Kick-off: take-out robot for moulding presses

A rental firm hires out equipment to injection moulding shops. It wants a five-axis servo take-out robot, with a product arm and a runner arm, for presses of 30 to 150 t. We will build 300 a year. Each unit changes press several times a year and is worked hard by people new to it.

**The job**
- It takes out 3 kg with the tool, and a runner of up to 0.3 kg.
- Both arms grip 500 mm below the platen's top and come up clear of it.
- Ahead of the platen's mould face, parts lie at 250 to 480 mm and runners at 130 to 370 mm.
- The part is turned from upright to flat and set down at least 1,000 mm to the side. The runner is dropped on the way.
- A full robot cycle takes 8 s at most.

**Fitting in**
- It stands on the fixed platen, on M16 threads of the 35 mm grid of EUROMAP 18, and talks to the press by EUROMAP 67.
- Headroom is 1,450 mm above the platen. Overall length is 2.2 m at most, moving pieces included.
- It weighs no more than 240 kg and comes off in one crane lift, controls included. Two fitters move it to another press in half a shift.
- Supply is single-phase 200 V, 1,400 W, with air at 0.5 MPa.
- Shops run at 10 to 40 °C, with plastic dust and release-agent mist.

**Safety**
- The press must not be able to close on an arm, even if the robot's controller fails.
- Neither arm may drop when the power goes.

**Our shop**
We are machine builders with sheet-metal and machining departments. The tumbler takes nothing over 300 mm long, and hands for deburring are few. Any mould we order must open in one straight pull, without slides.

**Design reasoning**

**What hangs off the platen**

The robot stands on one small patch of platen and carries its load far to the side, so I start with the overhang. I estimate 88 kg on the traverse: 42 for carriage, hood and drives, 16 for the crosswise beam, 27 for both arm carriages with their arms, and 3 of payload. Fully out, I allow 1.25 m from the foot's middle to its centre.

A jointed arm would need 1.1 m of reach (√(1,000² + 480²)) and room for its elbow between the mould halves. Straight axes enter the mould vertically and need only the width of the arm. So a beam runs sideways, a carriage on it holds a crosswise beam, and two arms hang from that.

With both arms at full reach, the weight ahead of the traverse beam twists it with about 190 N m. An open section of the same 8 mm steel would turn 0.02 rad over the 630 mm beyond its support, which is 12 mm at the product arm. A closed 160 x 80 x 8 tube turns 0.17 mrad, or 0.1 mm. It bends about as little: 863 N at 630 mm gives 0.1 mm. The tube is sawn, and two rail pads are welded on and then milled in one clamping, so that both rails lie in one plane.

The base is welded from laser-cut plate. Its foot has four 17 mm holes at 175 x 350, five and ten steps of the 35 mm grid. Weight, a quick stop and both arms starting upward tip it about its edge with some 2.5 kN m. The far bolts stand 375 mm from that edge, so they take about 3.3 kN each, which is little for M16.

**Headroom against simplicity**

A two-stage arm would save about half the stroke in height, some 325 mm, but it needs a second rail and belt on each arm and adds swinging mass. The headroom allows single-stage arms: with both up, the robot stands 1,345 mm high. The product arm travels 650 mm and takes its wrist axis from 130 mm above the platen to 520 below. On a base 45 mm lower the axis would rise only 85 mm, and a part that reaches 100 mm below it would still hang in the press. The runner arm travels 700 mm.

Both arms are 6063 extrusions, 40 x 30 and 20 x 30, hollow for tubes and wires. The wall behind the rail is 8 mm thick, to hold the rail's M4 threads.

**Where the motors and drivers sit**

Reach motors on the arm carriages would put over 3 kg of motor and reducer at the beam's far end. I stand them in the hood instead. Each drives a belt loop that runs along the front of the crosswise beam and returns inside it, round toothed idlers on one pin at the tip.

Servo drivers in the fixed box would send ten motor and encoder cables through the traverse chain. With the drivers in the hood, five lines pass: power, control, signals and two air tubes. The price is a heavier carriage. The fixed box hangs on the beam, so that the controls come off with the robot.

The traverse belt is clamped at both ends of the beam and climbs over a pulley on the carriage, so there is no return run.

**Force on each axis**

Rated force is 0.9 x power over belt speed at 3,000 rpm. Peak is three times that.

- Traverse, 400 W at 9:1: 324 N rated gives 3.7 m/s² on 88 kg, so 1,000 mm takes 1.04 s. Peak is 972 N; the 30 mm belt bears 1,950 N. The belt also loads the reducer's shaft, hence a size 80 reducer here.
- Product reach, 200 W at 9:1: 216 N on about 18 kg, 12 m/s².
- Runner reach, 100 W at 9:1: 108 N on about 12 kg, 9 m/s².
- Product lift, 400 W at 5:1: 180 N less 88 N of weight leaves 10 m/s² upward.
- Runner lift, 200 W at 5:1: 90 N less 42 N leaves 11 m/s².

The lift motors have brakes of 1.5 N m. Through 5:1 and a 31.8 mm pitch radius that is 236 N, against 88 and 42 N.

The traverse rails are size 20 and stand 116 mm apart. Peak lifting force on both arms raises the 190 N m to about 600, which puts 2.6 kN on each of the four blocks. The crosswise beam is a 60 x 100 x 6 tube. The same lifting bends it with about 550 N m at the deck's edge, or 13 MPa. Each arm carriage rides on two size 15 blocks on top of the beam and one low on the beam's front, which stops the carriage from rolling. That third block is shimmed at assembly, so the tube needs no tight tolerance between its faces.

**Turning the part, holding the runner**

The part needs only two positions, so a servo at the wrist would be weight for nothing. A 32 mm air cylinder with 30 mm of travel turns a crank, whose lever is 15 mm at both ends. Pulling, it gives 0.5 x 691 x 15 = 5.2 N m. Two set screws meet a hardened pin at 0 and 90 degrees.

The runner gripper's 20 mm cylinder pulls 130 N, or 27 N a jaw at the middle tooth (65 x 11 / 26.5). Crossed teeth bite the sprue and hooks pass under it.

**Making 300 a year**

Plates that locate reducers and idlers are milled from 6061. Guards, boxes and brackets are laser-cut and bent; the hood is punched with its louvres. End caps, valve covers and pendant shells are ABS from two-plate moulds. Their side openings run out to the rim, sit on the parting line or are drilled afterwards, so no slides are needed. The hood door is large and shallow, so it is vacuum formed over one tool.

Rails, belts, reducers, motors, chains and valves are bought in standard sizes, which a rental workshop can replace. The encoders are absolute.

**Assembly and service**

The base is welded and faced, then the beam is bolted and dowelled on. Rails, carriage and traverse belt follow, then the crosswise beam and the root drives. Each arm carriage is built on the bench with its blocks on the arm's own rail, which lines them up. Wrist, gripper, arm chains and valve covers come next; control box, hood and pendant come last. The hood door comes off with three screws and bares the drivers.

**Keeping the press off the arms**

An area switch feeds force-guided relays, past the controller, and it alone lets the press close. The arm-up switches only inform the controller: an arm counts as up until it is 50 mm down, and a tool or part that reaches more than 80 mm below the wrist axis then hangs below the platen's top.

The area switch meets its cam from 660 mm of travel on. I allow 400 mm from the foot's middle to the platen's edge and 250 mm for half the widest part, 650 mm together. The robot waits out there until the mould is open. Each time it comes in, the controller checks that the switch has let go. Otherwise it keeps the arms up and drives back out, as a long tool hangs below the platen's top even then. A quick stop from 1.85 m/s at peak force takes 0.17 s and 160 mm.

**Check against the brief**

The model that follows has no shock absorbers on the traverse, no lifting gear, and nothing but the controller to keep the traverse out while the press closes; all three hold up its release.

- Payload: force is met on every servo axis. The wrist holds 3 kg only while its centre lies within about 150 mm of the tool face (5 N m / 29.4 N, less 19 mm), or 65 mm when the lift starts upward at rated force. Past that, the lift must start slower or the cylinder grow.
- Runner of 0.3 kg: met by force, as 6.3 N at 11 m/s² upward needs a friction of 0.12 under 2 x 27 N; the grip on real sprues is to be tested.
- Depth: met, 520 mm at the wrist and about 505 at the gripper's teeth.
- Clear of the platen: met by the bare arms. A tool or part that reaches more than 130 mm below the wrist axis still hangs below the platen's top. Such jobs need a lower mould, and a flip only once outside; the buyer has still to be asked about them.
- Distance ahead of the platen, with the foot flush to its face: met, 208 to 537 mm for parts and 88 to 417 for runners. The ranges overlap, so the controller keeps the arms apart.
- Sideways travel: met, 1,200 mm.
- Cycle of 8 s: about 6 s planned, for 330 mm down and 900 aside; to be tested from 500 below the platen's top and with 1,000 aside. At full reach acceleration, 4 kg at the end of the lowered product arm bends it about 1.7 mm, so with that arm down the controller halves the acceleration, and with it the bend.
- Height: met, 1,345 mm. Length: met, 1.91 m with the chain's loop at full stroke; the loop passes the end cap by 135 mm and needs that space kept free.
- Mass: 217 kg as drawn. The shock absorbers, the longer beam and rails that they need and the lifting gear must fit in the 23 kg left, so it has to be added up again.
- EUROMAP 18: met; whether 30 t platens are deep enough for the foot has to be asked. EUROMAP 67: met. Stop, gate, mould-open, ejector-position and permit signals are wired. A timed ejector stroke would not show a stuck ejector, so its position contacts go to the controller, by two cores of the control cable.
- Supply: 200 V is met. The motors total 1,300 W at rating and peak above it, so 1,400 W can hold only on average; that average, with losses and the 24 V supplies, has to be worked out, then tested. Air: met, as the cylinder forces are reckoned at 0.5 MPa.
- Arms on power loss: met, the brakes hold 236 N against 88 and 42. The traverse has no holding brake; its driver shorts the motor.
- Traverse stops: missed. The end stops catch a slow overrun, not a full-speed run. Shock absorbers must replace them, and they and their mounts have still to be worked out for 151 J (½ x 88 x 1.85²) plus the motor's push; 200 mm of travel is to spare at the far end, none at the platen, where beam and rails must grow by the absorbers' stroke (290 mm are left of the 2.2 m).
- Press interlock: met while the robot waits outside, for platens up to 800 mm wide and parts up to 500. It bypasses the controller; the price is that the press waits for the traverse in every shot. A wider platen or part needs a shorter cam, so the fitters measure the platen at each move. Missed if a failed controller drives in while the press closes: the permit falls 10 mm before the part passes the platen's edge, so a mould-open contact must trip the drivers' quick stop at least 160 mm before that edge.
- 40 °C: to be tested once the hood's heat is worked out, as the hood has louvres and no fan. Dust and mist: the blocks have wipers but the rails no bellows, so they need wiping down. The louvres have no filter, so both reach the drivers; mats and a fan have to be worked out.
- One crane lift: missed. Slings have to go round the beam, and the pendant's holder is unscrewed separately. The centre of mass has still to be worked out, and from it the places of the lifting eyes and of the pins that lock traverse and reaches; so has a place on the control box where pendant and holder ride along.
- Half-shift move: to be tested. Four bolts, the pendant's holder, the press plug, fence lead, supply and air come off.
- Shop: the moulds meet the limit. Deburring leans on a contractor: pieces over 300 mm don't fit the tumbler, among them hood, driver panel, control box, chain tray, product shelf and base sides. Their blanks are sent out and brushed by machine before bending; the price has still to be asked. The sawn ends of arms and beams are chamfered in the mill.
- Hard use by newcomers: not shown. The life of guides and belts has to be worked out, and the pendant tried.

design.py (build123d, millimetres) builds the pieces and their assembly, and ends with product, the parts list, where each made piece names the folder of its shop programs. Part 1 of 5:

FILE: design.py
"""Five-axis servo take-out robot for injection moulding machines, with a product arm and a runner arm."""

import math
from functools import cache
from types import SimpleNamespace as Sizes
from typing import NamedTuple

from build123d import *


X, Y, Z = Vector(1, 0, 0), Vector(0, 1, 0), Vector(0, 0, 1)
CUT = Mode.SUBTRACT
PITCH = {3: 0.5, 4: 0.7, 5: 0.8, 6: 1.0, 8: 1.25, 12: 1.75}  # ISO 261, coarse
CLEARANCE = {3: 3.4, 4: 4.5, 5: 5.5, 6: 6.6, 8: 9, 12: 13.5}  # ISO 273, medium
COUNTERBORE = {3: 6.5, 4: 8, 5: 10, 6: 11, 12: 20}
HEAD = {3: (5.5, 2.5), 4: (7, 3), 5: (8.5, 4), 6: (10, 5), 8: (13, 6), 12: (18, 10)}  # ISO 4762: head, key
PRESS, SLIP = 0.02, 0.03  # interference of a pressed pin, play of a running one
LEAD_IN = 0.4
DRAFT = 1  # degrees, on the moulded pieces
LEAN = math.tan(math.radians(DRAFT))
WINDOW_DRAFT = 3  # degrees, on the edges of a side window, along which the halves of the mould shut on each other
INSIDE_R = 1.25  # half the wall, in the inside corners of caps and covers


class Screws(NamedTuple):
    """A pattern of screws: the spots on which their heads bear, the way they point, and what they pass before their thread."""
    d: int
    length: float
    way: Vector
    spots: list
    grip: float
    kind: str = "ISO4762"


def grid(xs, ys, zs):
    xs, ys, zs = (v if isinstance(v, (list, tuple)) else [v] for v in (xs, ys, zs))
    return [(x, y, z) for x in xs for y in ys for z in zs]


def both(half, middle=0):
    return (middle - half, middle + half)


def row(first, pitch, count):
    return [first + pitch * k for k in range(count)]


# ---------------------------------------------------------------- catalogue sizes
RAIL_PITCH = 60
RAIL_HOLE_ZONE = 0.2  # position of the holes that take a rail on an arm
GUIDE20 = Sizes(rail_w=20, rail_h=17.5, hole=6, bore=9.5, seat=9, w=44, length=77.5, h=30, under=4.6, holes=(32, 36), d=5)
GUIDE15 = Sizes(rail_w=15, rail_h=12.5, hole=4.5, bore=7.5, seat=7.2, w=34, length=57, h=24, under=4.5, holes=(26, 26), d=4)
BLOCK_THREAD = 6
BELT_PITCH, BELT_TOOTH, BELT_BACK = 5, 2.1, 1.5  # HTD 5M
GROOVE_W, GROOVE_DEPTH, GROOVE_RUN_OUT = 3.2, 2.3, 0.85
PULLEY40 = Sizes(teeth=40, d=62.52, flange=68, w=34)
PULLEY30 = Sizes(teeth=30, d=46.61, flange=52, w=20)
FRAME60 = Sizes(w=60, pilot=50, bolts=24.75, shaft=14, shaft_l=30, key=5, flange=7)
FRAME40 = Sizes(w=40, pilot=30, bolts=16.25, shaft=8, shaft_l=25, key=3, flange=7)
REDUCER60 = Sizes(w=60, length=55, pilot=50, bolts=24.75, screw=5, shaft=14, key=5, grams=(620, 100, 280))
REDUCER80 = Sizes(w=80, length=70, pilot=70, bolts=31.8, screw=6, shaft=19, key=6, grams=(1300, 150, 550))  # bears the 1,200 N of the traverse belt on its shaft
SHAFT_END = 40
DRIVE_PLATE_T = 12
PULLEY_GAP = 2  # plate to pulley flange
HUB_END = SHAFT_END + 0.5
RETAINER = Sizes(d=26, t=2.5)
BEARING = Sizes(bore=15, d=28, w=7, split=19.2, seat=27.99, axle=14.99, collar=18, collar_bore=15.25)  # 6902, seat N7, axle g6
WASHER = (18, 6.4, 1.6)  # ISO 7093, size 6
POST_WASHER = (17, 6.4, 3)  # DIN 6340, size 6; it bridges a motor plate's slot
IDLER = Sizes(d=40, w=32, collar=3, spigot=4, spigot_d=10)  # the least diameter over which a steel-cord belt bends backward
IDLER_PIN = Sizes(spigot=IDLER.spigot_d - 0.01, flange=(25, 2), end=IDLER.collar + IDLER.w + 0.1)  # the screw clamps the pin, and the bearings keep their end play
BELT_OFFSET = IDLER.collar + IDLER.w / 2  # plate to the middle of its belt
BUFFER = Sizes(d=15, h=12, stud=7)
LIFT_BUFFER = Sizes(d=20, h=18, stud=BUFFER.stud)
END_STOP = Sizes(w=28, length=32, h=20, holes=(14, 25), seat=14)
# A steel striker stands ahead of each outer guide block and meets the end stop in its place.
STRIKER20 = Sizes(guide=GUIDE20, t=20, gap=1.25, play=0.5)
STRIKER15 = Sizes(guide=GUIDE15, t=10, gap=1, play=0.5)
SWITCH = Sizes(w=12, length=30, holes=(4, 12), seat=8, gap=1.5)  # it senses steel at 4
EAR = Sizes(t=3, length=10)
UNIT_SCREW, VALVE_SCREW = (4, 8), (3, 6)
STANDOFF, UNIT_STANDOFF = Sizes(d=4.2, length=10), Sizes(d=7.1, length=6)  # self-clinching, M3 and M4
CLINCH = Sizes(d=7.9, h=2, hole=5.4, shank=0.9)  # self-clinching nut M4
STUD = Sizes(d=4, length=10, washer=(9, 4.3, 0.8), nut=(7, 4, 3.2))  # self-clinching stud M4 for an earth lead
EDGING = Sizes(t=1, lip=2)  # rubber edge strip
BOARD_T = 1.6
SOCKET_TOP = STANDOFF.length + BOARD_T + 7  # JST XH
CHAIN_FOOT, FOOT_LENGTH = 6, 20
FOOT_HOLES = grid(0, both(5.5), 0)

# The five servo axes: motor frame and length, reducer ratio, pulley.
SERVOS = {
    "Traverse": Sizes(watts=400, brake=False, frame=FRAME60, length=86, gear=REDUCER80, ratio=9, pulley=PULLEY40, grams=1100),
    "Product reach": Sizes(watts=200, brake=False, frame=FRAME60, length=70, gear=REDUCER60, ratio=9, pulley=PULLEY30, grams=800),
    "Runner reach": Sizes(watts=100, brake=False, frame=FRAME40, length=69, gear=REDUCER60, ratio=9, pulley=PULLEY30, grams=400),
    "Product lift": Sizes(watts=400, brake=True, frame=FRAME60, length=126, gear=REDUCER60, ratio=5, pulley=PULLEY40, grams=1700),
    "Runner lift": Sizes(watts=200, brake=True, frame=FRAME60, length=110, gear=REDUCER60, ratio=5, pulley=PULLEY40, grams=1400),
}

# ---------------------------------------------------------------- base and traverse beam
FOOT = Sizes(w=215, length=400, t=18, plate=20, hole=17, holes=(175, 350))  # four M16 on the 35 mm grid of EUROMAP 18, clear of gussets and beam; faced after welding
COLUMN = Sizes(w=134, length=300, side=10, web=8, recess=8)
GUSSET = Sizes(start=85, angle=22.5, end=-600, belly=455)
SADDLE = Sizes(w=144, y=(-620, 160), t=17, plate=20)  # faced after welding
BEAM = Sizes(w=160, h=80, wall=8, r=12, y=(-1470, 270), z=293)
BEAM_TOP = BEAM.z + BEAM.h
SADDLE_Z = BEAM.z - SADDLE.t
BEAM_DOWELS = grid(0, (-490, 45), SADDLE_Z + 2)
PAD = Sizes(w=30, h=7.5, shoulder=3, bar=12, y=(-1445, 193))  # the shoulder that the rail is set against
RAIL_X, RAIL_Z = 58, BEAM_TOP + PAD.h
TRAVERSE_RAIL = Sizes(start=-1412, length=1572, first=35, count=26)
TRAVERSE_STROKE = 1200
TRAVERSE_STOPS = [Pos(x, TRAVERSE_RAIL.start + y, RAIL_Z) * Rot(0, 0, turn) for x in both(RAIL_X) for y, turn in ((0, 180), (TRAVERSE_RAIL.length, 0))]
CAP = Sizes(wall=2.5, play=0.8, seat=0.2, screw=10, skirt=20, end=5, point=10, r=4)
CAP_GRIP = CAP.wall + CAP.seat + 0.05
ANCHOR = Sizes(w=60, length=60, land=8, lug=(24, 14, 19), screw_z=12.5, gap=10, block=15, belt_end=-10, grooves=row(-7.5, BELT_PITCH, 8))
ANCHOR_Y = (-1385, 185)
ANCHORS = [Pos(0, ANCHOR_Y[0], BEAM_TOP), Pos(0, ANCHOR_Y[1], BEAM_TOP) * Rot(0, 0, 180)]
TRAVERSE_BELT_W = 30
TRAVERSE_CLAMP = Sizes(w=54, y=(-10, 30), t=5)
DOG_SUNK = 4.5
TRAVERSE_DOG = Sizes(x=-26, y=64, d=16, h=PAD.h + GUIDE20.h - SWITCH.w - SWITCH.gap)
# The cam lies under its switch from 660 of the traverse on, where even a wide part is past the platen's edge. Off the cam, the switch has three times its range free to the beam.
AREA_CAM = Sizes(x=26, w=12, h=12, y=(-1090, -540))
TRAVERSE_LOOP = Sizes(start=-690, turn=-1002, knee=361, level=-400, end=-285, r=58)  # the middle line of the traverse chain, 29 links
TRAY = Sizes(t=2, top=346, floor=223, x=229, lip=22, y=(-1420, -680), spare=16, r=8)
# The chain's loop travels half the stroke. Past its wall the tray runs on as a low channel, under the end cap, and carries the whole lower run
TRAY_END = TRAVERSE_LOOP.turn + TRAVERSE_LOOP.r - TRAVERSE_STROKE / 2 - TRAY.spare
BRACKET = Sizes(y=-555, w=180, t=4, z=(285, 355), plate=(240, 80, 8), plate_z=323)
REGULATOR = Sizes(x=130, y=170, top=311, w=53, h=51, bowl=44, bowl_l=97, knob=30, knob_l=50, bracket=3, outlets=both(9), fitting=14)

BEAM_SCREWS = Screws(12, 20, -Z, grid(0, (-560, -420, -280, -90, 0, 90), BEAM.z + BEAM.wall), BEAM.wall)
TRAVERSE_RAIL_SCREWS = Screws(5, 20, -Z, grid(both(RAIL_X), row(TRAVERSE_RAIL.start + TRAVERSE_RAIL.first, RAIL_PITCH, TRAVERSE_RAIL.count), RAIL_Z + GUIDE20.seat), GUIDE20.seat)
CAP_SCREWS = Screws(4, 8, Z, grid(both(50), -CAP.screw, -BEAM.h / 2 - CAP_GRIP), CAP_GRIP, "ISO7380")
CAPS = [Pos(0, BEAM.y[1], BEAM.z + BEAM.h / 2), Pos(0, BEAM.y[0], BEAM.z + BEAM.h / 2) * Rot(0, 0, 180)]
ANCHOR_SCREWS = Screws(5, 14, -Z, grid(both(22), -21, ANCHOR.land), ANCHOR.land)
TRAVERSE_CLAMP_SCREWS = Screws(5, 14, -Z, grid(both(21), (-2, 22), ANCHOR.land + BELT_BACK + TRAVERSE_CLAMP.t), TRAVERSE_CLAMP.t + BELT_BACK)
TENSION_BLOCK_Y = both(ANCHOR.block / 2, -(ANCHOR.length + ANCHOR.block) / 2 - ANCHOR.gap)
TENSION_BLOCK_SCREWS = Screws(5, 25, -Z, grid(both(22), sum(TENSION_BLOCK_Y) / 2, ANCHOR.lug[2]), ANCHOR.lug[2])
TENSION_SCREW = Screws(6, 35, Y, grid(0, TENSION_BLOCK_Y[0], ANCHOR.screw_z), ANCHOR.block + ANCHOR.gap)
TRAVERSE_DOG_SCREW = Screws(4, 25, -Z, grid(TRAVERSE_DOG.x, TRAVERSE_DOG.y, BEAM_TOP + TRAVERSE_DOG.h - DOG_SUNK), TRAVERSE_DOG.h - DOG_SUNK)
AREA_CAM_SCREWS = Screws(4, 14, -Z, grid(AREA_CAM.x, row(AREA_CAM.y[0] + 20, 255, 3), BEAM_TOP + AREA_CAM.h - DOG_SUNK), AREA_CAM.h - DOG_SUNK)
TRAY_SCREWS = Screws(5, 8, -X, grid(BEAM.w / 2 + TRAY.t, row(TRAY.y[0] + 40, 220, 4), 330), TRAY.t)
BRACKET_SCREWS = Screws(8, 16, -X, grid(BEAM.w / 2 + BRACKET.plate[2], both(105, BRACKET.y), (317, 349)), BRACKET.plate[2])
REGULATOR_BRACKET_SCREWS = Screws(5, 10, -X, grid(BEAM.w / 2 + REGULATOR.bracket, both(24, REGULATOR.y), 343), REGULATOR.bracket)
REGULATOR_SCREWS = Screws(4, 10, -Z, grid(REGULATOR.x + 20, both(20, REGULATOR.y), REGULATOR.top + REGULATOR.bracket), REGULATOR.bracket)

# ---------------------------------------------------------------- control box, from its lower back corner
BOX = Sizes(x=350, y=-803, z=267, d=92, length=498, h=280, t=2, round=14, notch=33, floor=4, roof=250, flange=20, slot=(410, 265, 75, 9))
BOX_AT = Pos(BOX.x, BOX.y, BOX.z)
LAMP = Sizes(x=43, z=219, d=29, h=14)
BUZZER = Sizes(x=43, z=172, d=44, h=10)
PANEL_HOLE = 22  # IEC 60947-5-1 panel hole
GLANDS = {"pendant": (58, 30), "press": (28, 46), "fence": (62, 100), "control": (28, 130), "supply": (45, 185), "power": (28, 250)}
BOX_GROMMET = Sizes(y=255, z=125, d=20)
INTERLOCK_BOARD = Sizes(size=(160, 100), holes=((-75, 0, 75), both(45)), y=150, z=178, sockets={
    "supply": (58, 43), "pendant": (-73, -4), "press": (-38, -43), "fence": (16, -43), "contactors": (50, -43), "stop relay": (73, -21), "guard relay": (73, 17),
    "control": (-25, 43), "hood": (24, 43), "lamp": (-63, 43), "buzzer": (-52, 43)})
BREAKER_LEVER = Sizes(w=14, h=40, out=15)
# Units on the back wall: width, height, depth, then the place of the middle.
BOX_UNITS = {
    "Breaker": ((36, 66, 82), [(185, 72)]),
    "Contactor": ((45, 58, 72), [(245, 72), (300, 72)]),
    "Earth bar": ((12, 40, 12), [(92, 62)]),
    "Noise filter": ((50, 70, 35), [(445, 75)]),
    "Control supply": ((130, 80, 38), [(340, 179)]),
    "Safety relay": ((23, 66, 76), [(374, 72), (400, 72)]),
}
BOX_STUD = (BOX.d, 60, 130)
BOX_SCREWS = Screws(8, 10, -X, [(BOX.t, y - BOX.y, z - BOX.z) for _, y, z in BRACKET_SCREWS.spots], BOX.t)
BOX_COVER_SCREWS = Screws(4, 8, -X, grid(BOX.d, (40, BOX.length / 2, BOX.length - 40), (BOX.floor + 12, BOX.roof - 12)), BOX.t, "ISO7380")

# ---------------------------------------------------------------- pendant, from the middle of its underside
PENDANT = Sizes(w=170, length=250, r=22, lower=26, upper=14, wall=2.5, edge=3.5, boss=15, tilt=25, x=335, y=-1160, screen=(116, 156), screen_at=(14, -22), stop=(-56, 96), keys=(8, 2), cord_x=-10,
                mode=(44, 92), enable=(-62, -20))  # mode key and enabling switch
HOLDER = Sizes(t=2, length=200, lip=24, face=180, foot=26, holes=150, tongue=(10, 60), tab=20, window=36)  # end tabs and window
CORD_BUSH = Sizes(cord=9, neck=13, d=17, flange=2, tail=20)
PENDANT_BOSSES = grid(both(PENDANT.w / 2 - PENDANT.boss), both(PENDANT.length / 2 - PENDANT.boss), 0)

# ---------------------------------------------------------------- traverse carriage and hood, from the top of the deck
DECK = Sizes(x=(-82, 212), y=(-200, 158), t=15, block_y=(-140, 90), lead_hole=(6, 40, 10))
DECK_Z = RAIL_Z + GUIDE20.h + DECK.t
CARRIAGE = Pos(0, 0, DECK_Z)
DRIVE = Sizes(y=-54, z=45, length=204, h=90, crown=88, tongue=138, under=38)
DRIVE_X = (BELT_OFFSET, BELT_OFFSET + DRIVE_PLATE_T)
TRAVERSE_BELT_BACK = BEAM_TOP + ANCHOR.land + BELT_BACK - DECK_Z
TRAVERSE_IDLERS = [(y, TRAVERSE_BELT_BACK + IDLER.d / 2) for y in both((PULLEY40.d + IDLER.d) / 2 + BELT_BACK, DRIVE.y)]
TRAVERSE_SWITCH = Pos(TRAVERSE_DOG.x, TRAVERSE_DOG.y - 24, -DECK.t) * Rot(0, 180, 0)
SWITCH_SPACER = Sizes(length=16, h=TRAVERSE_DOG.h - AREA_CAM.h)
AREA_SWITCH = Pos(AREA_CAM.x, 96, -DECK.t - SWITCH_SPACER.h) * Rot(0, 180, 0)
HOOD = Sizes(x=(-30, 256), y=(-353, 160), t=2, skirt=26, eave=336, top=426, slope=58, bevel=36, notch=(98, 50, 114), tail=-14)
LOUVRE = Sizes(length=50, w=12, h=5, x=(55, 134), z=row(192, 30, 3))
HOOD_STUD = (HOOD.x[0], -150, 200)
FLOOR = Sizes(t=3, back=28, chamfer=20, lip=72, cable_hole=(170, -245, 70, 60), hole_r=10)
DOOR = Sizes(x=(220, 270), crown=33, t=2.5, r=7, play=1.6, draft=3, flat=(170, 110))
PANEL = Sizes(x=94, y=(-290, -98), t=4, flange=38)
PANEL_Y = row(-255, 61, 3)
DRIVER_AT = {"Traverse": (PANEL_Y[2], 150), "Product reach": (PANEL_Y[1], 150), "Runner reach": (PANEL_Y[0], 150), "Product lift": (PANEL_Y[2], 328), "Runner lift": (PANEL_Y[1], 328)}
SOCKETS = Sizes(x=6, h=8, rows={"power": -52, "motor": -26, "safety": 0, "bus": 26, "encoder": 52}, link=(-10, 13))  # link: a driver's DC-link socket
# Units on the door side of the panel, and on its back.
PANEL_UNITS = {"Servo driver": ((42, 140, 120), list(DRIVER_AT.values())), "Motion controller": ((42, 140, 95), [(PANEL_Y[0], 328)]),
               "Hood earth bar": (BOX_UNITS["Earth bar"][0], [(-108, 42)]), "Hood terminal": ((50, 30, 30), [(-172, 42)])}
PANEL_BACK_UNITS = {"Brake supply": ((40, 110, 60), [(-225, 150)]), "Braking resistor": ((30, 120, 20), [(-164, 328)])}

DECK_BLOCKS = grid(both(RAIL_X), DECK.block_y, -DECK.t - GUIDE20.h)
DECK_STRIKERS = grid(both(RAIL_X), [y + way * (GUIDE20.length / 2 + STRIKER20.gap + STRIKER20.t / 2) for y, way in zip(DECK.block_y, (-1, 1))], -DECK.t - GUIDE20.h)
DECK_SCREWS = Screws(5, 14, -Z, [p for x, y, _ in DECK_BLOCKS for p in grid(both(GUIDE20.holes[0] / 2, x), both(GUIDE20.holes[1] / 2, y), -6)], DECK.t - 6)
STRIKER_SCREWS = Screws(5, 20, -Z, [p for x, y, _ in DECK_STRIKERS for p in grid(both(GUIDE20.holes[0] / 2, x), y, -6)], DECK.t - 6)
DRIVE_PLATE_SCREWS = Screws(6, 20, Z, grid(sum(DRIVE_X) / 2, (*both(83, DRIVE.y), *both(95, DRIVE.y)), -8), 8)
FLOOR_SCREWS = Screws(5, 14, -Z, [*grid((-10, 200), -185, FLOOR.t), *grid((50, 200), 10, FLOOR.t)], FLOOR.t)
PANEL_SCREWS = Screws(5, 14, -Z, grid(PANEL.x - 26, row(-174, 34, 3), FLOOR.t + PANEL.t), FLOOR.t + PANEL.t)
HOOD_FRONT_SCREW = Screws(4, 8, Y, grid(209, HOOD.y[0], 56), HOOD.t, "ISO7380")
HOOD_BACK_SCREWS = Screws(4, 10, -Y, grid((120, 200), HOOD.y[1], -DECK.t / 2), HOOD.t, "ISO7380")
HOOD_TOP_SCREWS = Screws(4, 8, -Z, grid(PANEL.x + 26, (-270, -120), HOOD.top), HOOD.t, "ISO7380")
DOOR_SCREW_X = 244
DOOR_GRIP = DOOR.t + DOOR.play + 0.95
DOOR_SCREWS = [Screws(4, 8, way, [spot], DOOR_GRIP, "ISO7380") for way, spot in (
    (Y, (DOOR_SCREW_X, HOOD.y[0] - DOOR_GRIP, 56)), (-Y, (DOOR_SCREW_X, HOOD.y[1] + DOOR_GRIP, 56)), (-Z, (DOOR_SCREW_X, -96, HOOD.top + DOOR_GRIP)))]

# ---------------------------------------------------------------- crosswise beam, from the top of the deck
CROSS = Sizes(x=(-830, 76), y=(74.5, 134.5), h=100, wall=6, r=8, seat=1.5, seat_over=6, window=(-767, 37, 89), outlet=(-430, 24, 84, 28), outlet_r=8)
TOP_RAIL_Y, TOP_RAIL_Z = 100, CROSS.h - CROSS.seat
FRONT_RAIL_Y, FRONT_RAIL_Z = CROSS.y[0] + CROSS.seat, 15.5
CROSS_RAIL = Sizes(start=-755, length=680, first=10, count=12)
CROSS_STOPS = [Pos(CROSS_RAIL.start + x, TOP_RAIL_Y, CROSS.h) * Rot(0, 0, turn) for x, turn in ((0, 90), (CROSS_RAIL.length, -90))]
LUG = Sizes(x=(-34, 76), w=20, h=12)
LUG_Y = (CROSS.y[0] - LUG.w / 2, CROSS.y[1] + LUG.w / 2)
CROSS_BELT = Sizes(w=15, y=66)
PULLEY_Y = CROSS_BELT.y + BELT_BACK + PULLEY30.d / 2
TIP_X, TIP_SLEEVE, TIP_FLANGE, TIP_PLAY = -806, 8, 1.5, 0.6  # the idlers under the tip cap
TIP_JOURNAL = Sizes(hole=10 + SLIP, pin=9.99)
TIP_CAP = Sizes(x=(-850, -797), y=59, point=8)
MOTOR_PLATE = Sizes(w=64, length=102, posts=(28, 82), post_d=16, spigot=(10, 11.5), slot=8, slot_w=10.2)
CABLE_GUARD = Sizes(x=(150, 210), y=(61, 82, 122), h=18.5, t=1.5)  # keeps the cables off the lower reach pulley
CROSS_TRAY = Sizes(x=(-720, -120), y=(88, 222), t=2)
CROSS_DOG = Sizes(y=124.5, d=12, h=GUIDE15.h - CROSS.seat - SWITCH.w - SWITCH.gap, x=(-600, -150))

CROSS_RAIL_X = row(CROSS_RAIL.start + CROSS_RAIL.first, RAIL_PITCH, CROSS_RAIL.count)
TOP_RAIL_SCREWS = Screws(4, 12, -Z, grid(CROSS_RAIL_X, TOP_RAIL_Y, TOP_RAIL_Z + GUIDE15.seat), GUIDE15.seat)
FRONT_RAIL_SCREWS = Screws(4, 12, Y, grid(CROSS_RAIL_X, FRONT_RAIL_Y - GUIDE15.seat, FRONT_RAIL_Z), GUIDE15.seat)
LUG_SCREWS = Screws(8, 25, -Z, grid(row(LUG.x[0] + 14, 41, 3), LUG_Y, LUG.h), LUG.h)
TIP_CAP_SCREWS = Screws(4, 8, Z, grid(CROSS.x[0] + CAP.screw, (96, 118), -CAP_GRIP), CAP_GRIP, "ISO7380")
CROSS_TRAY_SCREWS = Screws(4, 6, Z, grid(row(CROSS_TRAY.x[0] + 30, 180, 4), 120, -CROSS_TRAY.t), CROSS_TRAY.t, "ISO7380")
CROSS_DOG_SCREWS = Screws(4, 10, -Z, grid(CROSS_DOG.x, CROSS_DOG.y, CROSS.h + CROSS_DOG.h - DOG_SUNK), CROSS_DOG.h - DOG_SUNK)
CABLE_GUARD_SCREWS = Screws(4, 10, -Z, grid(both(20, sum(CABLE_GUARD.x) / 2), CABLE_GUARD.y[0] + 7, CABLE_GUARD.t), CABLE_GUARD.t)

# ---------------------------------------------------------------- arm carriages, from the arm's axis at the height of the top rail's seat
# u runs from the arm toward its carriage: -x on the product side, +x on the runner side.
BIG_CHAIN = Sizes(w=50, h=32, pitch=36, t=2.5, bar=3)
SMALL_CHAIN = Sizes(w=27, h=18, pitch=24, t=2, bar=2)
TRAVERSE_CHAIN = Sizes(w=90, h=35, pitch=38, t=4, bar=3)
PRODUCT = Sizes(name="Product", side=-1, x=-492, top=1263, w=40, length=1027, rail=Sizes(length=950, first=24, count=16), lift=(-47, 603),
                anchors=(-42, -932), motor_u=140, cross_belt_z=-22.5, root_x=112, plate=(90, -62, 185, 50), guard=(42, -65, 92, 192, 50),
                cover=(34, 206, 256, 14), window_u=183, chain=BIG_CHAIN, chain_u=124, chain_top=682, chain_end=465, chain_guide=38, loop=(-490, -952, 575, -770), loop_r=66)
RUNNER = Sizes(name="Runner", side=1, x=-424, top=1300, w=20, length=1070, rail=Sizes(length=1010, first=28, count=17), lift=(-45, 655),
               anchors=(-27, -967), motor_u=122, cross_belt_z=-50.5, root_x=180, plate=(120, -52, 172, 6), guard=(32, -62, 125, 179, 5),
               cover=(29, 163, 212, 24), window_u=109, chain=SMALL_CHAIN, chain_u=96, chain_top=616, chain_end=385, chain_guide=225, loop=(-370, 15, 540, -195), loop_r=56)
ARMS = (PRODUCT, RUNNER)
REACH = (-207, 123)  # product 220 to 550 and runner 100 to 430 from the datum, 95 in front of the traverse's middle
SEAT_Z = DECK_Z + TOP_RAIL_Z
ARM = Sizes(d=30, wall=5, back=8, r=2)
PLATE_Y = (ARM.d / 2 + GUIDE15.h, ARM.d / 2 + GUIDE15.h + DRIVE_PLATE_T)
PLATE = Sizes(inner=-20, bottom=-106, shoulder=(50, 48), top=122, motor_z=72, idler_z=(40, -32), block_z=(-76, 18), front_block=64)
TOP_PLATE = Sizes(outer=165, back=135, t=10, blocks=(10, 95), switch_u=42, switch_y=127)
TOP_PLATE_Z = (GUIDE15.h, GUIDE15.h + TOP_PLATE.t)
STRIKER_U = TOP_PLATE.blocks[1] + GUIDE15.length / 2 + STRIKER15.gap + STRIKER15.t / 2
SHIM = Sizes(length=38, t=FRONT_RAIL_Y - GUIDE15.h - PLATE_Y[1])  # chosen at assembly, so that the front block runs true with the top ones
STAY = Sizes(u=74, t=8, y=(58, 128))
SHELF = Sizes(t=3, tongue=45, tab=205, chain_u=168, hole=(36, 40), hole_r=8, lead_hole=(52, 152, 20))
SHELF_Z = PLATE.top + SHELF.t
GUARD = Sizes(t=1.5, y=-6)
COVER = Sizes(y=(55, 225), wall=2.5, r=3.5, point=12, bevel=36, window=(77, 60))
BELT_CLAMP = Sizes(u=94, w=64, h=30, t=5, screws=(11, 11.5), sunk=3.5, teeth=12, channel=15.5, dowel=(4, 32))
CROSS_CHAIN_Y, LIFT_CHAIN_Y, LIFT_CHAIN_Z = 193, -20, 160
ARM_BOARD = Sizes(size=(60, 45), holes=(both(26), both(18.5)), u=70, y=190, sockets={
    "I/O cable": (0, 17), "reach switch": (-14.5, -16), "arm-up switch": (-3, -16), "arm cable": (11.5, -16), "valves": (24, 0)})
# Units on the shelf: width, length, height, then the place of the middle.
SHELF_UNITS = {"Valve block": ((44, 56, 45), (116, 112)), "Gripper valve": ((20, 56, 38), (96, 112)), "Vacuum ejector": ((20, 60, 50), (172, 110))}
SHELF_LOAD = {"Product": ("Valve block", "Vacuum ejector"), "Runner": ("Gripper valve",)}

# ---------------------------------------------------------------- arms, from the middle of their top end
LIFT_ANCHOR = Sizes(land=10, length=50, y=(-13, 53), screws=(-6, 12), gap=7, block=20, slot=6, grooves=row(-22.5, BELT_PITCH, 10))
# The head holds the belt's upper end and lands on the lift buffer with its heel
LIFT_HEAD = Sizes(y=(-15, 55), tail=(65, 6), heel=(33, 8), screws=(0, 38), dowels=(-18, 57), dowel_y=-5, dowel=(8, 16))
TENSIONER_DOWEL, TENSIONER_DOWELS = (4, 14), grid(both(6), 0, -ARM.wall)
LIFT_BELT_Y, LIFT_BELT_W = PLATE_Y[0] - BELT_OFFSET, 25
LIFT_CLAMP = Sizes(w=43, length=44, t=5, screws=(16.5, 15))
FLAG = Sizes(w=12, span=(-12, 88), screws=both(6))  # from the middle of the lower anchor
FLAG_Y = PLATE_Y[0] - SWITCH.w - SWITCH.gap - FLAG.w / 2
CHAIN_BRACKET = Sizes(t=2, under=36)
JUNCTION = Sizes(z=(-899, -796), y=(-48, 0), t=1.5, block=(26, 30, 22), block_z=-872)
CABLE_SLOT = Sizes(length=44, r=4, widest=26, below_chain=75, lower=-822, flank=-960, flank_w=13, flank_y=-1.5, lining=0.6)

# ---------------------------------------------------------------- wrist, from its pivot; gripper, from between its jaws' pivots
WRIST = Sizes(x=-11, z=-1180, crank=15, eye_z=140, gap=40, cheek=6, nose=10, top=193, waist=55, pin=8, bush=(10, 10))
WRIST_AT = Pos(PRODUCT.x + WRIST.x, 0, PRODUCT.top + WRIST.z)
WRIST_FOOT = -PRODUCT.length - WRIST.z
WRIST_PIN = Sizes(head=12, head_h=2.5, tip=3, groove=6, groove_w=0.8)  # groove for a DIN 6799 clip, size 6
WRIST_PIN_GRIP = WRIST.gap + 2 * WRIST.cheek + 0.4
WRIST_CYLINDER = Sizes(bore=32, d=37.5, stroke=2 * WRIST.crank, spare=2.5, z=(40, 126), piston=(54, 14), rod=12, eye=16)
WRIST_STOP = Sizes(x=-3, z=24, pin=(8, 50), seat=-5, y=13, nut=(8, 5, 2.5))  # two set screws meet this pin at 0 and 90 degrees, before the piston reaches its covers
CHEEK_DOWEL, CHEEK_DOWELS = (4, 50), grid(-WRIST.x, -25, (WRIST_FOOT + 5, WRIST_FOOT + 35))
TOOL_PLATE = Sizes(x=(-19, -11), w=50, h=74, holes=(36, 56))  # four M5 for the tool
GRIPPER = Sizes(t=24, w=34, z=-1123, body=(-7, 22, 30), top=82, slot=12.2, pivot=11, pin=4, stroke=7, bore=20, rod=8, piston=(42.5, 9))
GRIPPER_AT = Pos(RUNNER.x + (RUNNER.w + GRIPPER.t) / 2, 0, RUNNER.top + GRIPPER.z)
# The toothed faces stand parallel on a 6 mm sprue and lean together by JAW.shut when empty
JAW = Sizes(t=11.8, lever=(15.5, 2.8), fork=4.1, throat=3.4, boss=4.7, length=40, face=8, shut=4, short=34.7, hook=(12.5, 36, 0.2), groove=1.3, run_out=5, across=row(-20.5, -3, 5), along=row(-6, 3, 5))
GRIPPER_PIN_Z = round(GRIPPER.pivot * math.tan(math.radians(JAW.shut)), 2)

CHEEK_SCREWS = [Screws(5, 12, -side * Y, grid(both(9, -WRIST.x), side * (ARM.d / 2 + 5.5), (WRIST_FOOT + 10, WRIST_FOOT + 30)), 5.5) for side in (-1, 1)]
TOOL_PLATE_SCREWS = Screws(4, 12, X, grid(TOOL_PLATE.x[1] - 3.5, both(11), (-9.5, -19.5)), 3.5)
WRIST_STOP_SCREWS = [Screws(5, 10, X, grid(WRIST_STOP.x - WRIST_STOP.pin[0] / 2 - 10, 0, WRIST_STOP.z), 0, "ISO4026"),
                     Screws(5, 10, Z, grid(WRIST_STOP.z, WRIST_STOP.y, -WRIST_STOP.x - WRIST_STOP.pin[0] / 2 - 10), 0, "ISO4026")]
GRIPPER_BODY_SCREWS = Screws(3, 14, Z, grid(0, both(13), GRIPPER.body[1]), GRIPPER.body[2] - GRIPPER.body[1])
GRIPPER_SCREWS = Screws(4, 30, -X, grid(GRIPPER.t / 2, 0, (62, 74)), GRIPPER.t)

# Screws of the parts that repeat, each in its part's own frame
JACK_SCREWS = Screws(5, 20, -X, grid((MOTOR_PLATE.posts[0] + MOTOR_PLATE.spigot[0]) / 2 + 20, both(MOTOR_PLATE.posts[1] / 2), DRIVE_PLATE_T / 2), 7)  # they bear on the posts' spigots
PULLEY_SCREW = Screws(5, 12, -Z, grid(0, 0, HUB_END + RETAINER.t), RETAINER.t + 0.5)
IDLER_SCREW = Screws(6, 50, -Z, grid(0, 0, IDLER_PIN.end + WASHER[2]), IDLER_PIN.end + WASHER[2] + IDLER.spigot)
END_STOP_SCREWS = Screws(5, 20, -Z, grid(0, END_STOP.holes, END_STOP.seat), END_STOP.seat)
FLAG_SCREWS = Screws(3, 16, -Z, grid(FLAG.screws, 0, FLAG.w), FLAG.w)
SWITCH_SCREWS = Screws(3, 14, -Z, grid(0, SWITCH.holes, SWITCH.seat), SWITCH.seat)
AREA_SWITCH_SCREWS = SWITCH_SCREWS._replace(length=25, grip=SWITCH.seat + SWITCH_SPACER.h)
LIFT_ANCHOR_SCREWS = Screws(4, 16, -Z, grid(both(LIFT_ANCHOR.screws[1]), LIFT_ANCHOR.screws[0], LIFT_ANCHOR.land), LIFT_ANCHOR.land)
LIFT_CLAMP_SCREWS = Screws(4, 14, -Z, grid(both(LIFT_CLAMP.screws[1]), both(LIFT_CLAMP.screws[0], LIFT_BELT_Y), LIFT_ANCHOR.land + BELT_BACK + LIFT_CLAMP.t), LIFT_CLAMP.t + BELT_BACK)
LIFT_BLOCK_SCREWS = Screws(4, 16, -Z, grid(0, (-6, 6), LIFT_ANCHOR.land), LIFT_ANCHOR.land)
LIFT_TENSION_Z = 4.5
PENDANT_SCREWS = Screws(2.9, 13, Z, [(x, y, PENDANT.lower - 3) for x, y, _ in PENDANT_BOSSES], 3, "TAPPING")


# ================================================================ where things stand
def facing(origin, way, across):
    """A frame at origin whose z points that way and whose x lies across."""
    return Location(Plane(origin, x_dir=across, z_dir=way))


def moved(pattern, frame):
    """The same screws, seen from outside the frame that they are given in."""
    way = (frame * Pos(pattern.way)).position - frame.position
    return pattern._replace(way=way, spots=[tuple((frame * Pos(spot)).position) for spot in pattern.spots])


def carriage_at(arm):
    return Pos(arm.x, 0, SEAT_Z)


def arm_at(arm):
    return Pos(arm.x, 0, arm.top)


def out(arm, *us):
    """Distances from the arm toward its carriage, as x."""
    return [arm.side * u for u in us]


def idler_u(arm):
    return arm.w / 2 + LIFT_ANCHOR.land + BELT_BACK + IDLER.d / 2


def lift_drive(arm):
    return facing((arm.side * arm.motor_u, PLATE_Y[1], PLATE.motor_z), -Y, X)


def lift_idlers(arm):
    return [facing((arm.side * idler_u(arm), PLATE_Y[0], z), -Y, X) for z in PLATE.idler_z]


def lift_switch(arm):
    return facing((arm.side * (arm.w / 2 + 20), PLATE_Y[0], PLATE.bottom + 19), -Y, -X)


def reach_switch(arm):
    return Pos(arm.side * (TOP_PLATE.switch_u + SWITCH.length / 2) - SWITCH.length / 2, TOP_PLATE.switch_y, TOP_PLATE_Z[0]) * Rot(0, 0, -90) * Rot(0, 180, 0)


def lift_buffers(arm):
    """The large one that the arm comes down on, and the small one that it rises against."""
    y = sum(PLATE_Y) / 2
    return [facing((arm.side * (arm.w / 2 + 1), y, PLATE.shoulder[1]), Z, X), facing((arm.side * (arm.w / 2 + 5), y, PLATE.bottom), -Z, X)]


def reach_buffer(arm):
    return facing((arm.side * PLATE.inner, TOP_PLATE.back - 12, sum(TOP_PLATE_Z) / 2), -arm.side * X, Y)


def on_flank(arm, z):
    """A frame on the belt side of an arm."""
    return facing((arm.side * arm.w / 2, 0, z), arm.side * X, -arm.side * Z)


def head_screws(arm):
    return LIFT_ANCHOR_SCREWS._replace(spots=grid(out(arm, *LIFT_HEAD.screws), LIFT_ANCHOR.screws[0], LIFT_ANCHOR.land))


def head_dowels(arm):
    return grid(out(arm, *LIFT_HEAD.dowels), LIFT_HEAD.dowel_y, LIFT_ANCHOR.land - LIFT_HEAD.dowel[1])


def clamp_dowels(arm):
    return grid(arm.side * BELT_CLAMP.u, CROSS_BELT.y + BELT_BACK + BELT_CLAMP.t - BELT_CLAMP.dowel[1], both(BELT_CLAMP.screws[1], arm.cross_belt_z))


def reach_striker(arm):
    return facing((arm.side * STRIKER_U, TOP_RAIL_Y, 0), Z, -Y)


def flag_at(arm):
    return on_flank(arm, arm.anchors[1]) * FLAG_SEAT * Rot(0, 0, 90 + 90 * arm.side)


def tension_z(arm):
    return arm.anchors[1] - LIFT_ANCHOR.length / 2 - LIFT_ANCHOR.gap - LIFT_ANCHOR.block / 2


def post_length(arm):
    return TOP_RAIL_Z + arm.cross_belt_z + PULLEY30.w / 2 + PULLEY_GAP


def reach_drive(arm):
    return facing((arm.root_x, PULLEY_Y, post_length(arm) + DRIVE_PLATE_T), -Z, X)


def tip_idler(arm):
    return Pos(TIP_X, PULLEY_Y, TOP_RAIL_Z + arm.cross_belt_z - PULLEY30.w / 2)


def on_shelf(arm, u, y):
    return Pos(arm.side * u, y, SHELF_Z)


def on_back_wall(y, z):
    return facing((UNIT_STANDOFF.length, y, z), X, Y)


def on_panel(y, z, side=1):
    return facing((PANEL.x + (PANEL.t if side > 0 else 0), y, z), side * X, side * Y)


TRAVERSE_DRIVE = facing((DRIVE_X[1], DRIVE.y, DRIVE.z), -X, -Y)
TRAVERSE_IDLER_FRAMES = [facing((DRIVE_X[0], y, z), -X, -Y) for y, z in TRAVERSE_IDLERS]
DRIVES = {"Traverse": CARRIAGE * TRAVERSE_DRIVE, **{f"{a.name} reach": CARRIAGE * reach_drive(a) for a in ARMS}, **{f"{a.name} lift": carriage_at(a) * lift_drive(a) for a in ARMS}}
IDLERS = [*(CARRIAGE * f for f in TRAVERSE_IDLER_FRAMES), *(carriage_at(a) * f for a in ARMS for f in lift_idlers(a))]
FLAG_SEAT = Pos(0, FLAG_Y, LIFT_ANCHOR.land + BELT_BACK + LIFT_CLAMP.t)
COUPLER_AT = facing((0, -ARM.d / 2, JUNCTION.block_z), -Y, X)
HOLDER_Z = PENDANT.w / 2 * math.sin(math.radians(PENDANT.tilt)) + 4
PENDANT_AT = Pos(PENDANT.x, PENDANT.y, HOLDER_Z) * Rot(0, PENDANT.tilt, 0)


def motor_screws(servo):
    frame = servo.frame
    return Screws(4, 14, Z, grid(both(frame.bolts), both(frame.bolts), -servo.gear.length - frame.flange), frame.flange)


def reducer_screws(gear):
    grip = DRIVE_PLATE_T - gear.screw - 0.5
    return Screws(gear.screw, 16, -Z, grid(both(gear.bolts), both(gear.bolts), grip), grip)


def ear_screws(size, screw=UNIT_SCREW):
    return Screws(*screw, -Z, grid(0, both((size[1] + EAR.length) / 2), EAR.t), EAR.t)


def unit_standoffs():
    """Where the standoffs of the box's units stand, on the outside of its back wall."""
    return [(0, y, z) for size, places in BOX_UNITS.values() for place in places for _, y, z in moved(ear_screws(size), on_back_wall(*place)).spots]


def standoff_spots(board, z=0):
    return grid(*board.holes, z)


def board_screws(board):
    return Screws(3, 6, -Z, standoff_spots(board, BOARD_T), BOARD_T)


def post_spots(arm, z=0):
    return grid(both(MOTOR_PLATE.posts[0] / 2, arm.root_x), both(MOTOR_PLATE.posts[1] / 2, PULLEY_Y), z)


def post_screws(arm):
    """The screws that clamp a motor plate on its posts."""
    return Screws(6, 16, -Z, post_spots(arm, post_length(arm) + DRIVE_PLATE_T + POST_WASHER[2]), POST_WASHER[2] + DRIVE_PLATE_T - MOTOR_PLATE.spigot[1])


def post_foot_screws(arm):
    return Screws(6, 20, Z, post_spots(arm, -8), 8)


def carriage_screws(arm):
    """The screws of an arm carriage."""
    s, half, front, back = arm.side, GUIDE15.holes[0] / 2, PLATE_Y[0], PLATE_Y[1]
    return Sizes(
        lift_blocks=Screws(4, 12, -Y, grid(both(half), front + 7, [z for at in PLATE.block_z for z in both(half, at)]), 7),
        front_block=Screws(4, 12, Y, grid(both(half, s * PLATE.front_block), back + SHIM.t - 7, both(half, FRONT_RAIL_Z - TOP_RAIL_Z)), 7),
        top_blocks=Screws(4, 10, -Z, grid([x for u in TOP_PLATE.blocks for x in both(half, s * u)], both(half, TOP_RAIL_Y), TOP_PLATE_Z[0] + 5), 5),
        striker=Screws(4, 14, -Z, grid(s * STRIKER_U, both(half, TOP_RAIL_Y), TOP_PLATE_Z[0] + 5), 5),
        top_plate=Screws(5, 16, Y, grid(out(arm, 25, 85, 148), back - 6.5, sum(TOP_PLATE_Z) / 2), 6.5),
        stay=Screws(4, 14, Z, grid(s * STAY.u, (STAY.y[0] + 12, STAY.y[1] - 20), TOP_PLATE_Z[1] - 5.5), 5.5),
        shelf=Screws(4, 12, -Z, grid(out(arm, 88, 150), (front + back) / 2, SHELF_Z), SHELF.t),
        shelf_stay=Screws(4, 12, -Z, grid(s * STAY.u, (STAY.y[0] + 12, STAY.y[1] - 20), SHELF_Z), SHELF.t),
        belt_clamp=Screws(4, 30, Y, grid(both(BELT_CLAMP.screws[0], s * BELT_CLAMP.u), front + BELT_CLAMP.sunk, both(BELT_CLAMP.screws[1], arm.cross_belt_z)), CROSS_BELT.y + BELT_BACK - front - BELT_CLAMP.sunk),
        guard=Screws(4, 10, -s * X, grid(s * (arm.plate[2] + GUARD.t), (front + back) / 2, (68, 106)), GUARD.t, "ISO7380"),
        cover=Screws(4, 12, -Z, grid(out(arm, 62, arm.cover[1] - 12 if s < 0 else 120), (front + back) / 2, SHELF_Z + EAR.t), EAR.t + SHELF.t, "ISO7380"))


def cover_screws(arm, over_plate):
    """Those of a valve cover's screws that go into the carriage plate, or those beyond it, which take a nut."""
    pattern = carriage_screws(arm).cover
    return pattern._replace(spots=[spot for spot in pattern.spots if (abs(spot[0]) < arm.plate[2]) == over_plate])


def arm_screws(arm):
    """The screws that go into an arm."""
    end = SEAT_Z + arm.chain_end - arm.top
    return Sizes(
        rail=Screws(4, 16, -Y, grid(0, ARM.d / 2 + GUIDE15.seat, row(-arm.rail.first, -RAIL_PITCH, arm.rail.count)), GUIDE15.seat),
        bracket=Screws(4, 8, Y, grid(arm.side * 2, -ARM.d / 2 - CHAIN_BRACKET.t, (end - 12, end - 27)), CHAIN_BRACKET.t, "ISO7380"),
        tension=Screws(4, 35, Z, grid(arm.side * (arm.w / 2 + LIFT_TENSION_Z), LIFT_BELT_Y, tension_z(arm) - LIFT_ANCHOR.block / 2), LIFT_ANCHOR.block + LIFT_ANCHOR.gap))


JUNCTION_SCREWS = [Screws(3, 6, -side * X, grid(side * (PRODUCT.w / 2 + JUNCTION.t), -6, (JUNCTION.z[0] + 10, JUNCTION.z[1] - 10)), JUNCTION.t, "ISO7380") for side in (-1, 1)]


class Chain(NamedTuple):
    """A cable chain: its frame, the corners of its middle line in that frame's xy, their radius, at each end the side of its foot and the sheet that this is screwed to, and the length over which its fixed end tapers."""
    size: Sizes
    frame: Location
    corners: tuple
    radius: float
    feet: tuple
    taper: float = 0


def cross_chain(arm):
    start, turn, knee, level = arm.loop
    low, high = DECK_Z + BIG_CHAIN.h / 2, SEAT_Z + SHELF_Z + BIG_CHAIN.h / 2
    corners = ((start, low), (turn, low), (turn, knee), (level, high), (arm.x + arm.side * SHELF.chain_u, high))
    return Chain(BIG_CHAIN, facing((0, CROSS_CHAIN_Y, 0), -Y, X), corners, arm.loop_r, (((0, -1), CROSS_TRAY.t), ((0, -1), SHELF.t)), taper=60)


def lift_chain(arm):
    x = arm.side * arm.chain_u
    corners = ((x, LIFT_CHAIN_Z), (x, arm.chain_top), (0, arm.chain_top), (0, arm.chain_end))
    frame = carriage_at(arm) * facing((0, LIFT_CHAIN_Y - arm.chain.w / 2, 0), -Y, X)
    return Chain(arm.chain, frame, corners, arm.chain_u / 2 - 0.5, (((arm.side, 0), SHELF.t), ((-arm.side, 0), CHAIN_BRACKET.t)))


def traverse_chain(loop):
    corners = ((loop.start, CHAIN_LOW), (loop.turn, CHAIN_LOW), (loop.turn, loop.knee), (loop.level, CHAIN_HIGH), (loop.end, CHAIN_HIGH))
    return Chain(TRAVERSE_CHAIN, facing((170, 0, 0), X, Y), corners, loop.r, (((0, -1), TRAY.t), ((0, 1), FLOOR.t)))

CHAIN_LOW, CHAIN_HIGH = TRAY.floor + TRAY.t + TRAVERSE_CHAIN.h / 2, DECK_Z - TRAVERSE_CHAIN.h / 2
CHAINS = {
    "Traverse chain": traverse_chain(TRAVERSE_LOOP),
    **{f"{a.name} reach chain": cross_chain(a) for a in ARMS},
    **{f"{a.name} lift chain": lift_chain(a) for a in ARMS},
}


def foot_screws(chain, end):
    """The two screws of a chain's fixed (0) or moving (1) end, in the chain's frame."""
    tip, before = (Vector(*p) for p in (chain.corners[:2], chain.corners[:-3:-1])[end])
    side, sheet = Vector(*chain.feet[end][0]), chain.feet[end][1]
    spots = [tuple(tip + (before - tip).normalized() * along + side * (chain.size.h / 2 + sheet)) for along in (13.5 + y for _, y, _ in FOOT_HOLES)]
    return Screws(4, 8, -side, spots, sheet, "ISO7380")


def foot_at(chain, end):
    screws = foot_screws(chain, end)
    return facing(sum(map(Vector, screws.spots), Vector()) / 2 + screws.way * screws.grip, screws.way, Z)


def chain_screws(name, end, seen_from=Location()):
    return moved(foot_screws(CHAINS[name], end), seen_from.inverse() * CHAINS[name].frame)


@cache
def chain_line(corners, radius):
    with BuildLine() as line:
        FilletPolyline(*corners, radius=radius)
    return line.wire()


# ================================================================ features
def block(x, y, z, mode=Mode.ADD):
    """A box between two x, two y and two z."""
    with Locations(tuple(sum(span) / 2 for span in (x, y, z))):
        Box(*(abs(b - a) for a, b in (x, y, z)), mode=mode)


def outline(plane, corners):
    """A sketch through corners (u, v) or (u, v, radius)."""
    with BuildSketch(plane) as sketch:
        Polygon(*[c[:2] for c in corners], align=None)
        for u, v, *radius in corners:
            if radius and radius[0]:
                fillet(sketch.vertices().sort_by_distance((u, v, 0))[0], radius[0])
    return sketch.sketch


def prism(axis, span, corners, mode=Mode.ADD):
    """An outline in the two other axes (in the order x, y, z), extruded over span."""
    plane, way = {"x": (Plane.YZ, X), "y": (Plane.XZ, Y), "z": (Plane.XY, Z)}[axis]
    extrude(outline(plane.offset(plane.z_dir.dot(way) * min(span)), corners), abs(span[1] - span[0]), dir=way, mode=mode)


def rectangle(u, v, r=0):
    return [(u[0], v[0], r), (u[1], v[0], r), (u[1], v[1], r), (u[0], v[1], r)]


def bent(face, t, r=None):
    """The section of a bent sheet: face is one side of it, and the metal lies to its left. r: the inside radius, or one for each bend."""
    points = [Vector(*p) for p in face]
    ways = [(b - a).normalized() for a, b in zip(points, points[1:])]
    normals = [Z.cross(way) * math.copysign(1, t) for way in ways]
    radii = r if isinstance(r, tuple) else [r or abs(t)] * len(points)
    near, far = [tuple(points[0])[:2]], [tuple(points[0] + normals[0] * abs(t))[:2]]
    for point, n, m, way, radius in zip(points[1:], normals, normals[1:], ways[1:], radii):
        outside = way.dot(n) > 0
        near.append((*tuple(point)[:2], radius + abs(t) * outside))
        far.append((*tuple(point + (n + m) * (abs(t) / (1 + n.dot(m))))[:2], radius + abs(t) * (not outside)))
    return [*near, tuple(points[-1])[:2], tuple(points[-1] + normals[-1] * abs(t))[:2], *far[::-1]]


def flipped(arm, corners):
    return [(arm.side * u, *rest) for u, *rest in corners]


def rod(spots, way, d, length, start=0.0, mode=Mode.ADD):
    """A cylinder from each spot along way."""
    with Locations(*[Plane(Vector(spot) + way * start, z_dir=way).location for spot in spots]):
        Cylinder(d / 2, length, align=(Align.CENTER, Align.CENTER, Align.MIN), mode=mode)


def drill(spots, way, d, depth, start=0.0):
    rod(spots, way, d, depth, start, CUT)


def disc(d, z, mode=Mode.ADD):
    rod([(0, 0, z[0])], Z, d, z[1] - z[0], mode=mode)


def clear(screws, sunk=0.0):
    """Clearance holes, with counterbores if the heads are sunk."""
    drill(screws.spots, screws.way, CLEARANCE[screws.d], screws.grip + 1, -0.5)
    if sunk:
        drill(screws.spots, -screws.way, COUNTERBORE[screws.d], sunk + 0.5)


def blind(spots, way, d, depth, start=0.0):
    """Blind tapped holes, drilled three pitches deeper than their thread."""
    drill(spots, way, d, depth, start)
    drill(spots, way, round(d - PITCH[d], 1), depth + 3 * PITCH[d], start)


def tap(screws, through=0.0):
    """The tapped holes of a pattern: through so much metal, or blind."""
    if through:
        drill(screws.spots, screws.way, screws.d, through + 1, screws.grip - 0.5)
    else:
        blind(screws.spots, screws.way, screws.d, math.ceil(screws.length - screws.grip + 1.5 * PITCH[screws.d]), screws.grip)


def clinch_holes(screws, sheet):
    """The holes that take the self-clinching nuts of a pattern."""
    drill(screws.spots, screws.way, CLINCH.hole, sheet + 1, screws.grip - 0.5)


def slots(screws, along, travel, w=0.0):
    """Slotted clearance holes."""
    for spot in screws.spots:
        with BuildSketch(Plane(Vector(spot) - screws.way, x_dir=along, z_dir=screws.way)) as slot:
            SlotCenterToCenter(travel, w or CLEARANCE[screws.d])
        extrude(slot.sketch, screws.grip + 2, dir=screws.way, mode=CUT)


def tooth_grooves(spots, way, along, belt_w):
    """The grooves that take the teeth of a belt's end."""
    with BuildSketch(*[Plane(spot, x_dir=along, z_dir=way) for spot in spots]) as grooves:
        SlotOverall(belt_w + 2 * GROOVE_RUN_OUT, GROOVE_W)
    extrude(grooves.sketch, GROOVE_DEPTH, dir=way, mode=CUT)


def turned(corners):
    """A half section (radius, z), revolved about z."""
    revolve(outline(Plane.XZ, corners), Axis.Z)


def crowned(plane, u, v, r, rise, point):
    """A drafted block on a rounded rectangle in that plane, under a low pyramid."""
    lean = rise * LEAN
    eave = outline(plane.offset(rise), rectangle((u[0] + lean, u[1] - lean), (v[0] + lean, v[1] - lean), r - lean))
    tip = plane.from_local_coords((sum(u) / 2, sum(v) / 2, rise + point))
    loft([outline(plane, rectangle(u, v, r)).face(), eave.face(), Vertex(*tip)], ruled=True)


def peg(spots, way, d, length, start=0.0, mode=Mode.ADD):
    """A drafted boss or core pin from each spot along way, d across at its tip."""
    with Locations(*[Plane(Vector(spot) + way * start, z_dir=way).location for spot in spots]):
        Cone(d / 2 + length * LEAN, d / 2, length, align=(Align.CENTER, Align.CENTER, Align.MIN), mode=mode)


def notch(u, foot, height, r):
    """The outline of a drafted opening that is open to a moulding's rim."""
    (left, right), lean = sorted(u), height * math.tan(math.radians(WINDOW_DRAFT))
    return [(left - lean, foot), (left, foot + height, r), (right, foot + height, r), (right + lean, foot)]


def lead_in(spots, way, d):
    """The chamfer at the mouth of a bore."""
    with Locations(*[Plane(spot, z_dir=way).location for spot in spots]):
        Cone(d / 2 + LEAD_IN, d / 2 - LEAD_IN, 2 * LEAD_IN, align=(Align.CENTER, Align.CENTER, Align.MIN), mode=CUT)


def ease_ends(tube, along):
    """The chamfers that are milled on the two sawn ends of a tube."""
    ends = tube.edges().group_by(along)
    chamfer([*ends[0], *ends[-1]], LEAD_IN)


def drive_seat(frame, gear=REDUCER60):
    """The pilot bore and counterbored holes that take a reducer."""
    screws = moved(reducer_screws(gear), frame)
    drill([frame.position], -screws.way, gear.pilot, DRIVE_PLATE_T + 1, -0.5)
    lead_in([frame.position], -screws.way, gear.pilot)
    clear(screws, DRIVE_PLATE_T - screws.grip)


def idler_seat(frame):
    screw = moved(IDLER_SCREW, frame)
    drill([frame.position], screw.way, IDLER.spigot_d + SLIP, IDLER.spigot + 1)
    lead_in([frame.position], screw.way, IDLER.spigot_d)
    tap(screw, DRIVE_PLATE_T - IDLER.spigot)


def buffer_seat(frame):
    blind([frame.position], -Plane(frame).z_dir, 5, BUFFER.stud + 1.5)


# ================================================================ base and traverse beam
def make_base_foot():
    with BuildPart() as foot:
        prism("z", (0, FOOT.t), rectangle(both(FOOT.w / 2), both(FOOT.length / 2), 10))
        drill(grid(both(FOOT.holes[0] / 2), both(FOOT.holes[1] / 2), 0), Z, FOOT.hole, FOOT.t)
    return foot.part


def make_base_side():
    half = COLUMN.length / 2
    toe = GUSSET.start + (-GUSSET.end - half) * math.tan(math.radians(GUSSET.angle))
    with BuildPart() as side:
        prism("x", both(COLUMN.side / 2), [(half, FOOT.t), (half, SADDLE_Z), (GUSSET.end, SADDLE_Z), (GUSSET.end, toe), (-half, GUSSET.start, 15), (-half, FOOT.t)])
    return side.part


def make_base_web():
    with BuildPart() as web:
        block(both(COLUMN.w / 2 - COLUMN.side), both(COLUMN.web / 2), (0, SADDLE_Z - FOOT.t))
    return web.part


def make_base_belly():
    with BuildPart() as belly:
        block(both(COLUMN.w / 2 - COLUMN.side), (-GUSSET.belly, 0), (0, COLUMN.web))
    return belly.part


def make_base_saddle():
    with BuildPart() as saddle:
        prism("z", (SADDLE_Z, BEAM.z), rectangle(both(SADDLE.w / 2), SADDLE.y, 8))
        tap(BEAM_SCREWS, SADDLE.t)
        drill(BEAM_DOWELS, Z, 10 - PRESS, SADDLE.t + 2, -3)
        lead_in([(x, y, BEAM.z) for x, y, _ in BEAM_DOWELS], -Z, 10)
    return saddle.part


def pad_screws():
    return [TRAVERSE_RAIL_SCREWS, *(moved(END_STOP_SCREWS, frame) for frame in TRAVERSE_STOPS)]


def make_traverse_beam():
    with BuildPart() as beam:
        prism("y", BEAM.y, rectangle(both(BEAM.w / 2), (BEAM.z, BEAM_TOP), BEAM.r))
        prism("y", BEAM.y, rectangle(both(BEAM.w / 2 - BEAM.wall), (BEAM.z + BEAM.wall, BEAM_TOP - BEAM.wall), BEAM.r - BEAM.wall), CUT)
        ease_ends(beam, Axis.Y)
        clear(BEAM_SCREWS, BEAM.h)  # the key reaches them through the top wall, under the belt
        drill(BEAM_DOWELS, Z, 10.2, SADDLE.t + BEAM.wall)
        for screws in pad_screws():
            tap(screws, PAD.h + BEAM.wall)
        for screws in (TRAY_SCREWS, BRACKET_SCREWS, REGULATOR_BRACKET_SCREWS, TRAVERSE_DOG_SCREW, AREA_CAM_SCREWS, *(moved(CAP_SCREWS, f) for f in CAPS),
                       *(moved(s, f) for f in ANCHORS for s in (ANCHOR_SCREWS, TENSION_BLOCK_SCREWS))):
            tap(screws, BEAM.wall)
    return beam.part


def make_rail_pad():
    with BuildPart() as pad:
        block(both(PAD.w / 2), PAD.y, (0, PAD.h))
        block((-PAD.w / 2, -GUIDE20.rail_w / 2), (TRAVERSE_RAIL.start + 2, TRAVERSE_RAIL.start + TRAVERSE_RAIL.length - 2), (PAD.h, PAD.h + PAD.shoulder))
        drill([(0, y, 0) for screws in pad_screws() for x, y, _ in screws.spots if x > 0], Z, TRAVERSE_RAIL_SCREWS.d, PAD.h)
    return pad.part


def make_area_cam():
    with BuildPart() as cam:
        block(both(AREA_CAM.w / 2, AREA_CAM.x), AREA_CAM.y, (BEAM_TOP, BEAM_TOP + AREA_CAM.h))
        clear(AREA_CAM_SCREWS, DOG_SUNK)
    return cam.part


def make_end_cap_body(wall=0.0):
    """The cap as a solid; with wall, the room inside it. It seats on the beam's underside."""
    grow = CAP.play + CAP.wall - wall + (CAP.skirt - CAP.screw) * LEAN
    with BuildPart() as body:
        crowned(Plane((0, -CAP.skirt, 0), X, Y), both(BEAM.w / 2 + grow), (-BEAM.h / 2 - grow, BEAM.h / 2 + grow - CAP.play + CAP.seat), CAP.r + CAP.wall - wall, CAP.skirt + CAP.end - wall, CAP.point)
        if wall:
            fillet(body.edges().filter_by_position(Axis.Y, *both(INSIDE_R, CAP.end - wall)), INSIDE_R)
    return body.part


def make_end_cap():
    with BuildPart() as cap:
        add(make_end_cap_body())
        add(make_end_cap_body(CAP.wall), mode=CUT)
        clear(CAP_SCREWS)
    return cap.part


def make_traverse_anchor():
    half = ANCHOR.length / 2
    with BuildPart() as anchor:
        prism("z", (0, ANCHOR.land), rectangle(both(ANCHOR.w / 2), both(half), 2))
        block(both(ANCHOR.lug[0] / 2), (-half, ANCHOR.lug[1] - half), (0, ANCHOR.lug[2]))
        tooth_grooves(grid(0, ANCHOR.grooves, ANCHOR.land), -Z, X, TRAVERSE_BELT_W)
        slots(ANCHOR_SCREWS, Y, 6)
        tap(TRAVERSE_CLAMP_SCREWS, ANCHOR.land)
        tap(TENSION_SCREW, ANCHOR.lug[1])
    return anchor.part


def make_traverse_clamp():
    with BuildPart() as clamp:
        prism("z", (ANCHOR.land + BELT_BACK, ANCHOR.land + BELT_BACK + TRAVERSE_CLAMP.t), rectangle(both(TRAVERSE_CLAMP.w / 2 + 3), TRAVERSE_CLAMP.y, 2))
        clear(TRAVERSE_CLAMP_SCREWS)
    return clamp.part


def make_tension_block():
    with BuildPart() as stop:
        prism("z", (0, ANCHOR.lug[2]), rectangle(both(ANCHOR.w / 2 + 1), TENSION_BLOCK_Y, 2))
        clear(TENSION_BLOCK_SCREWS)
        clear(TENSION_SCREW)
    return stop.part
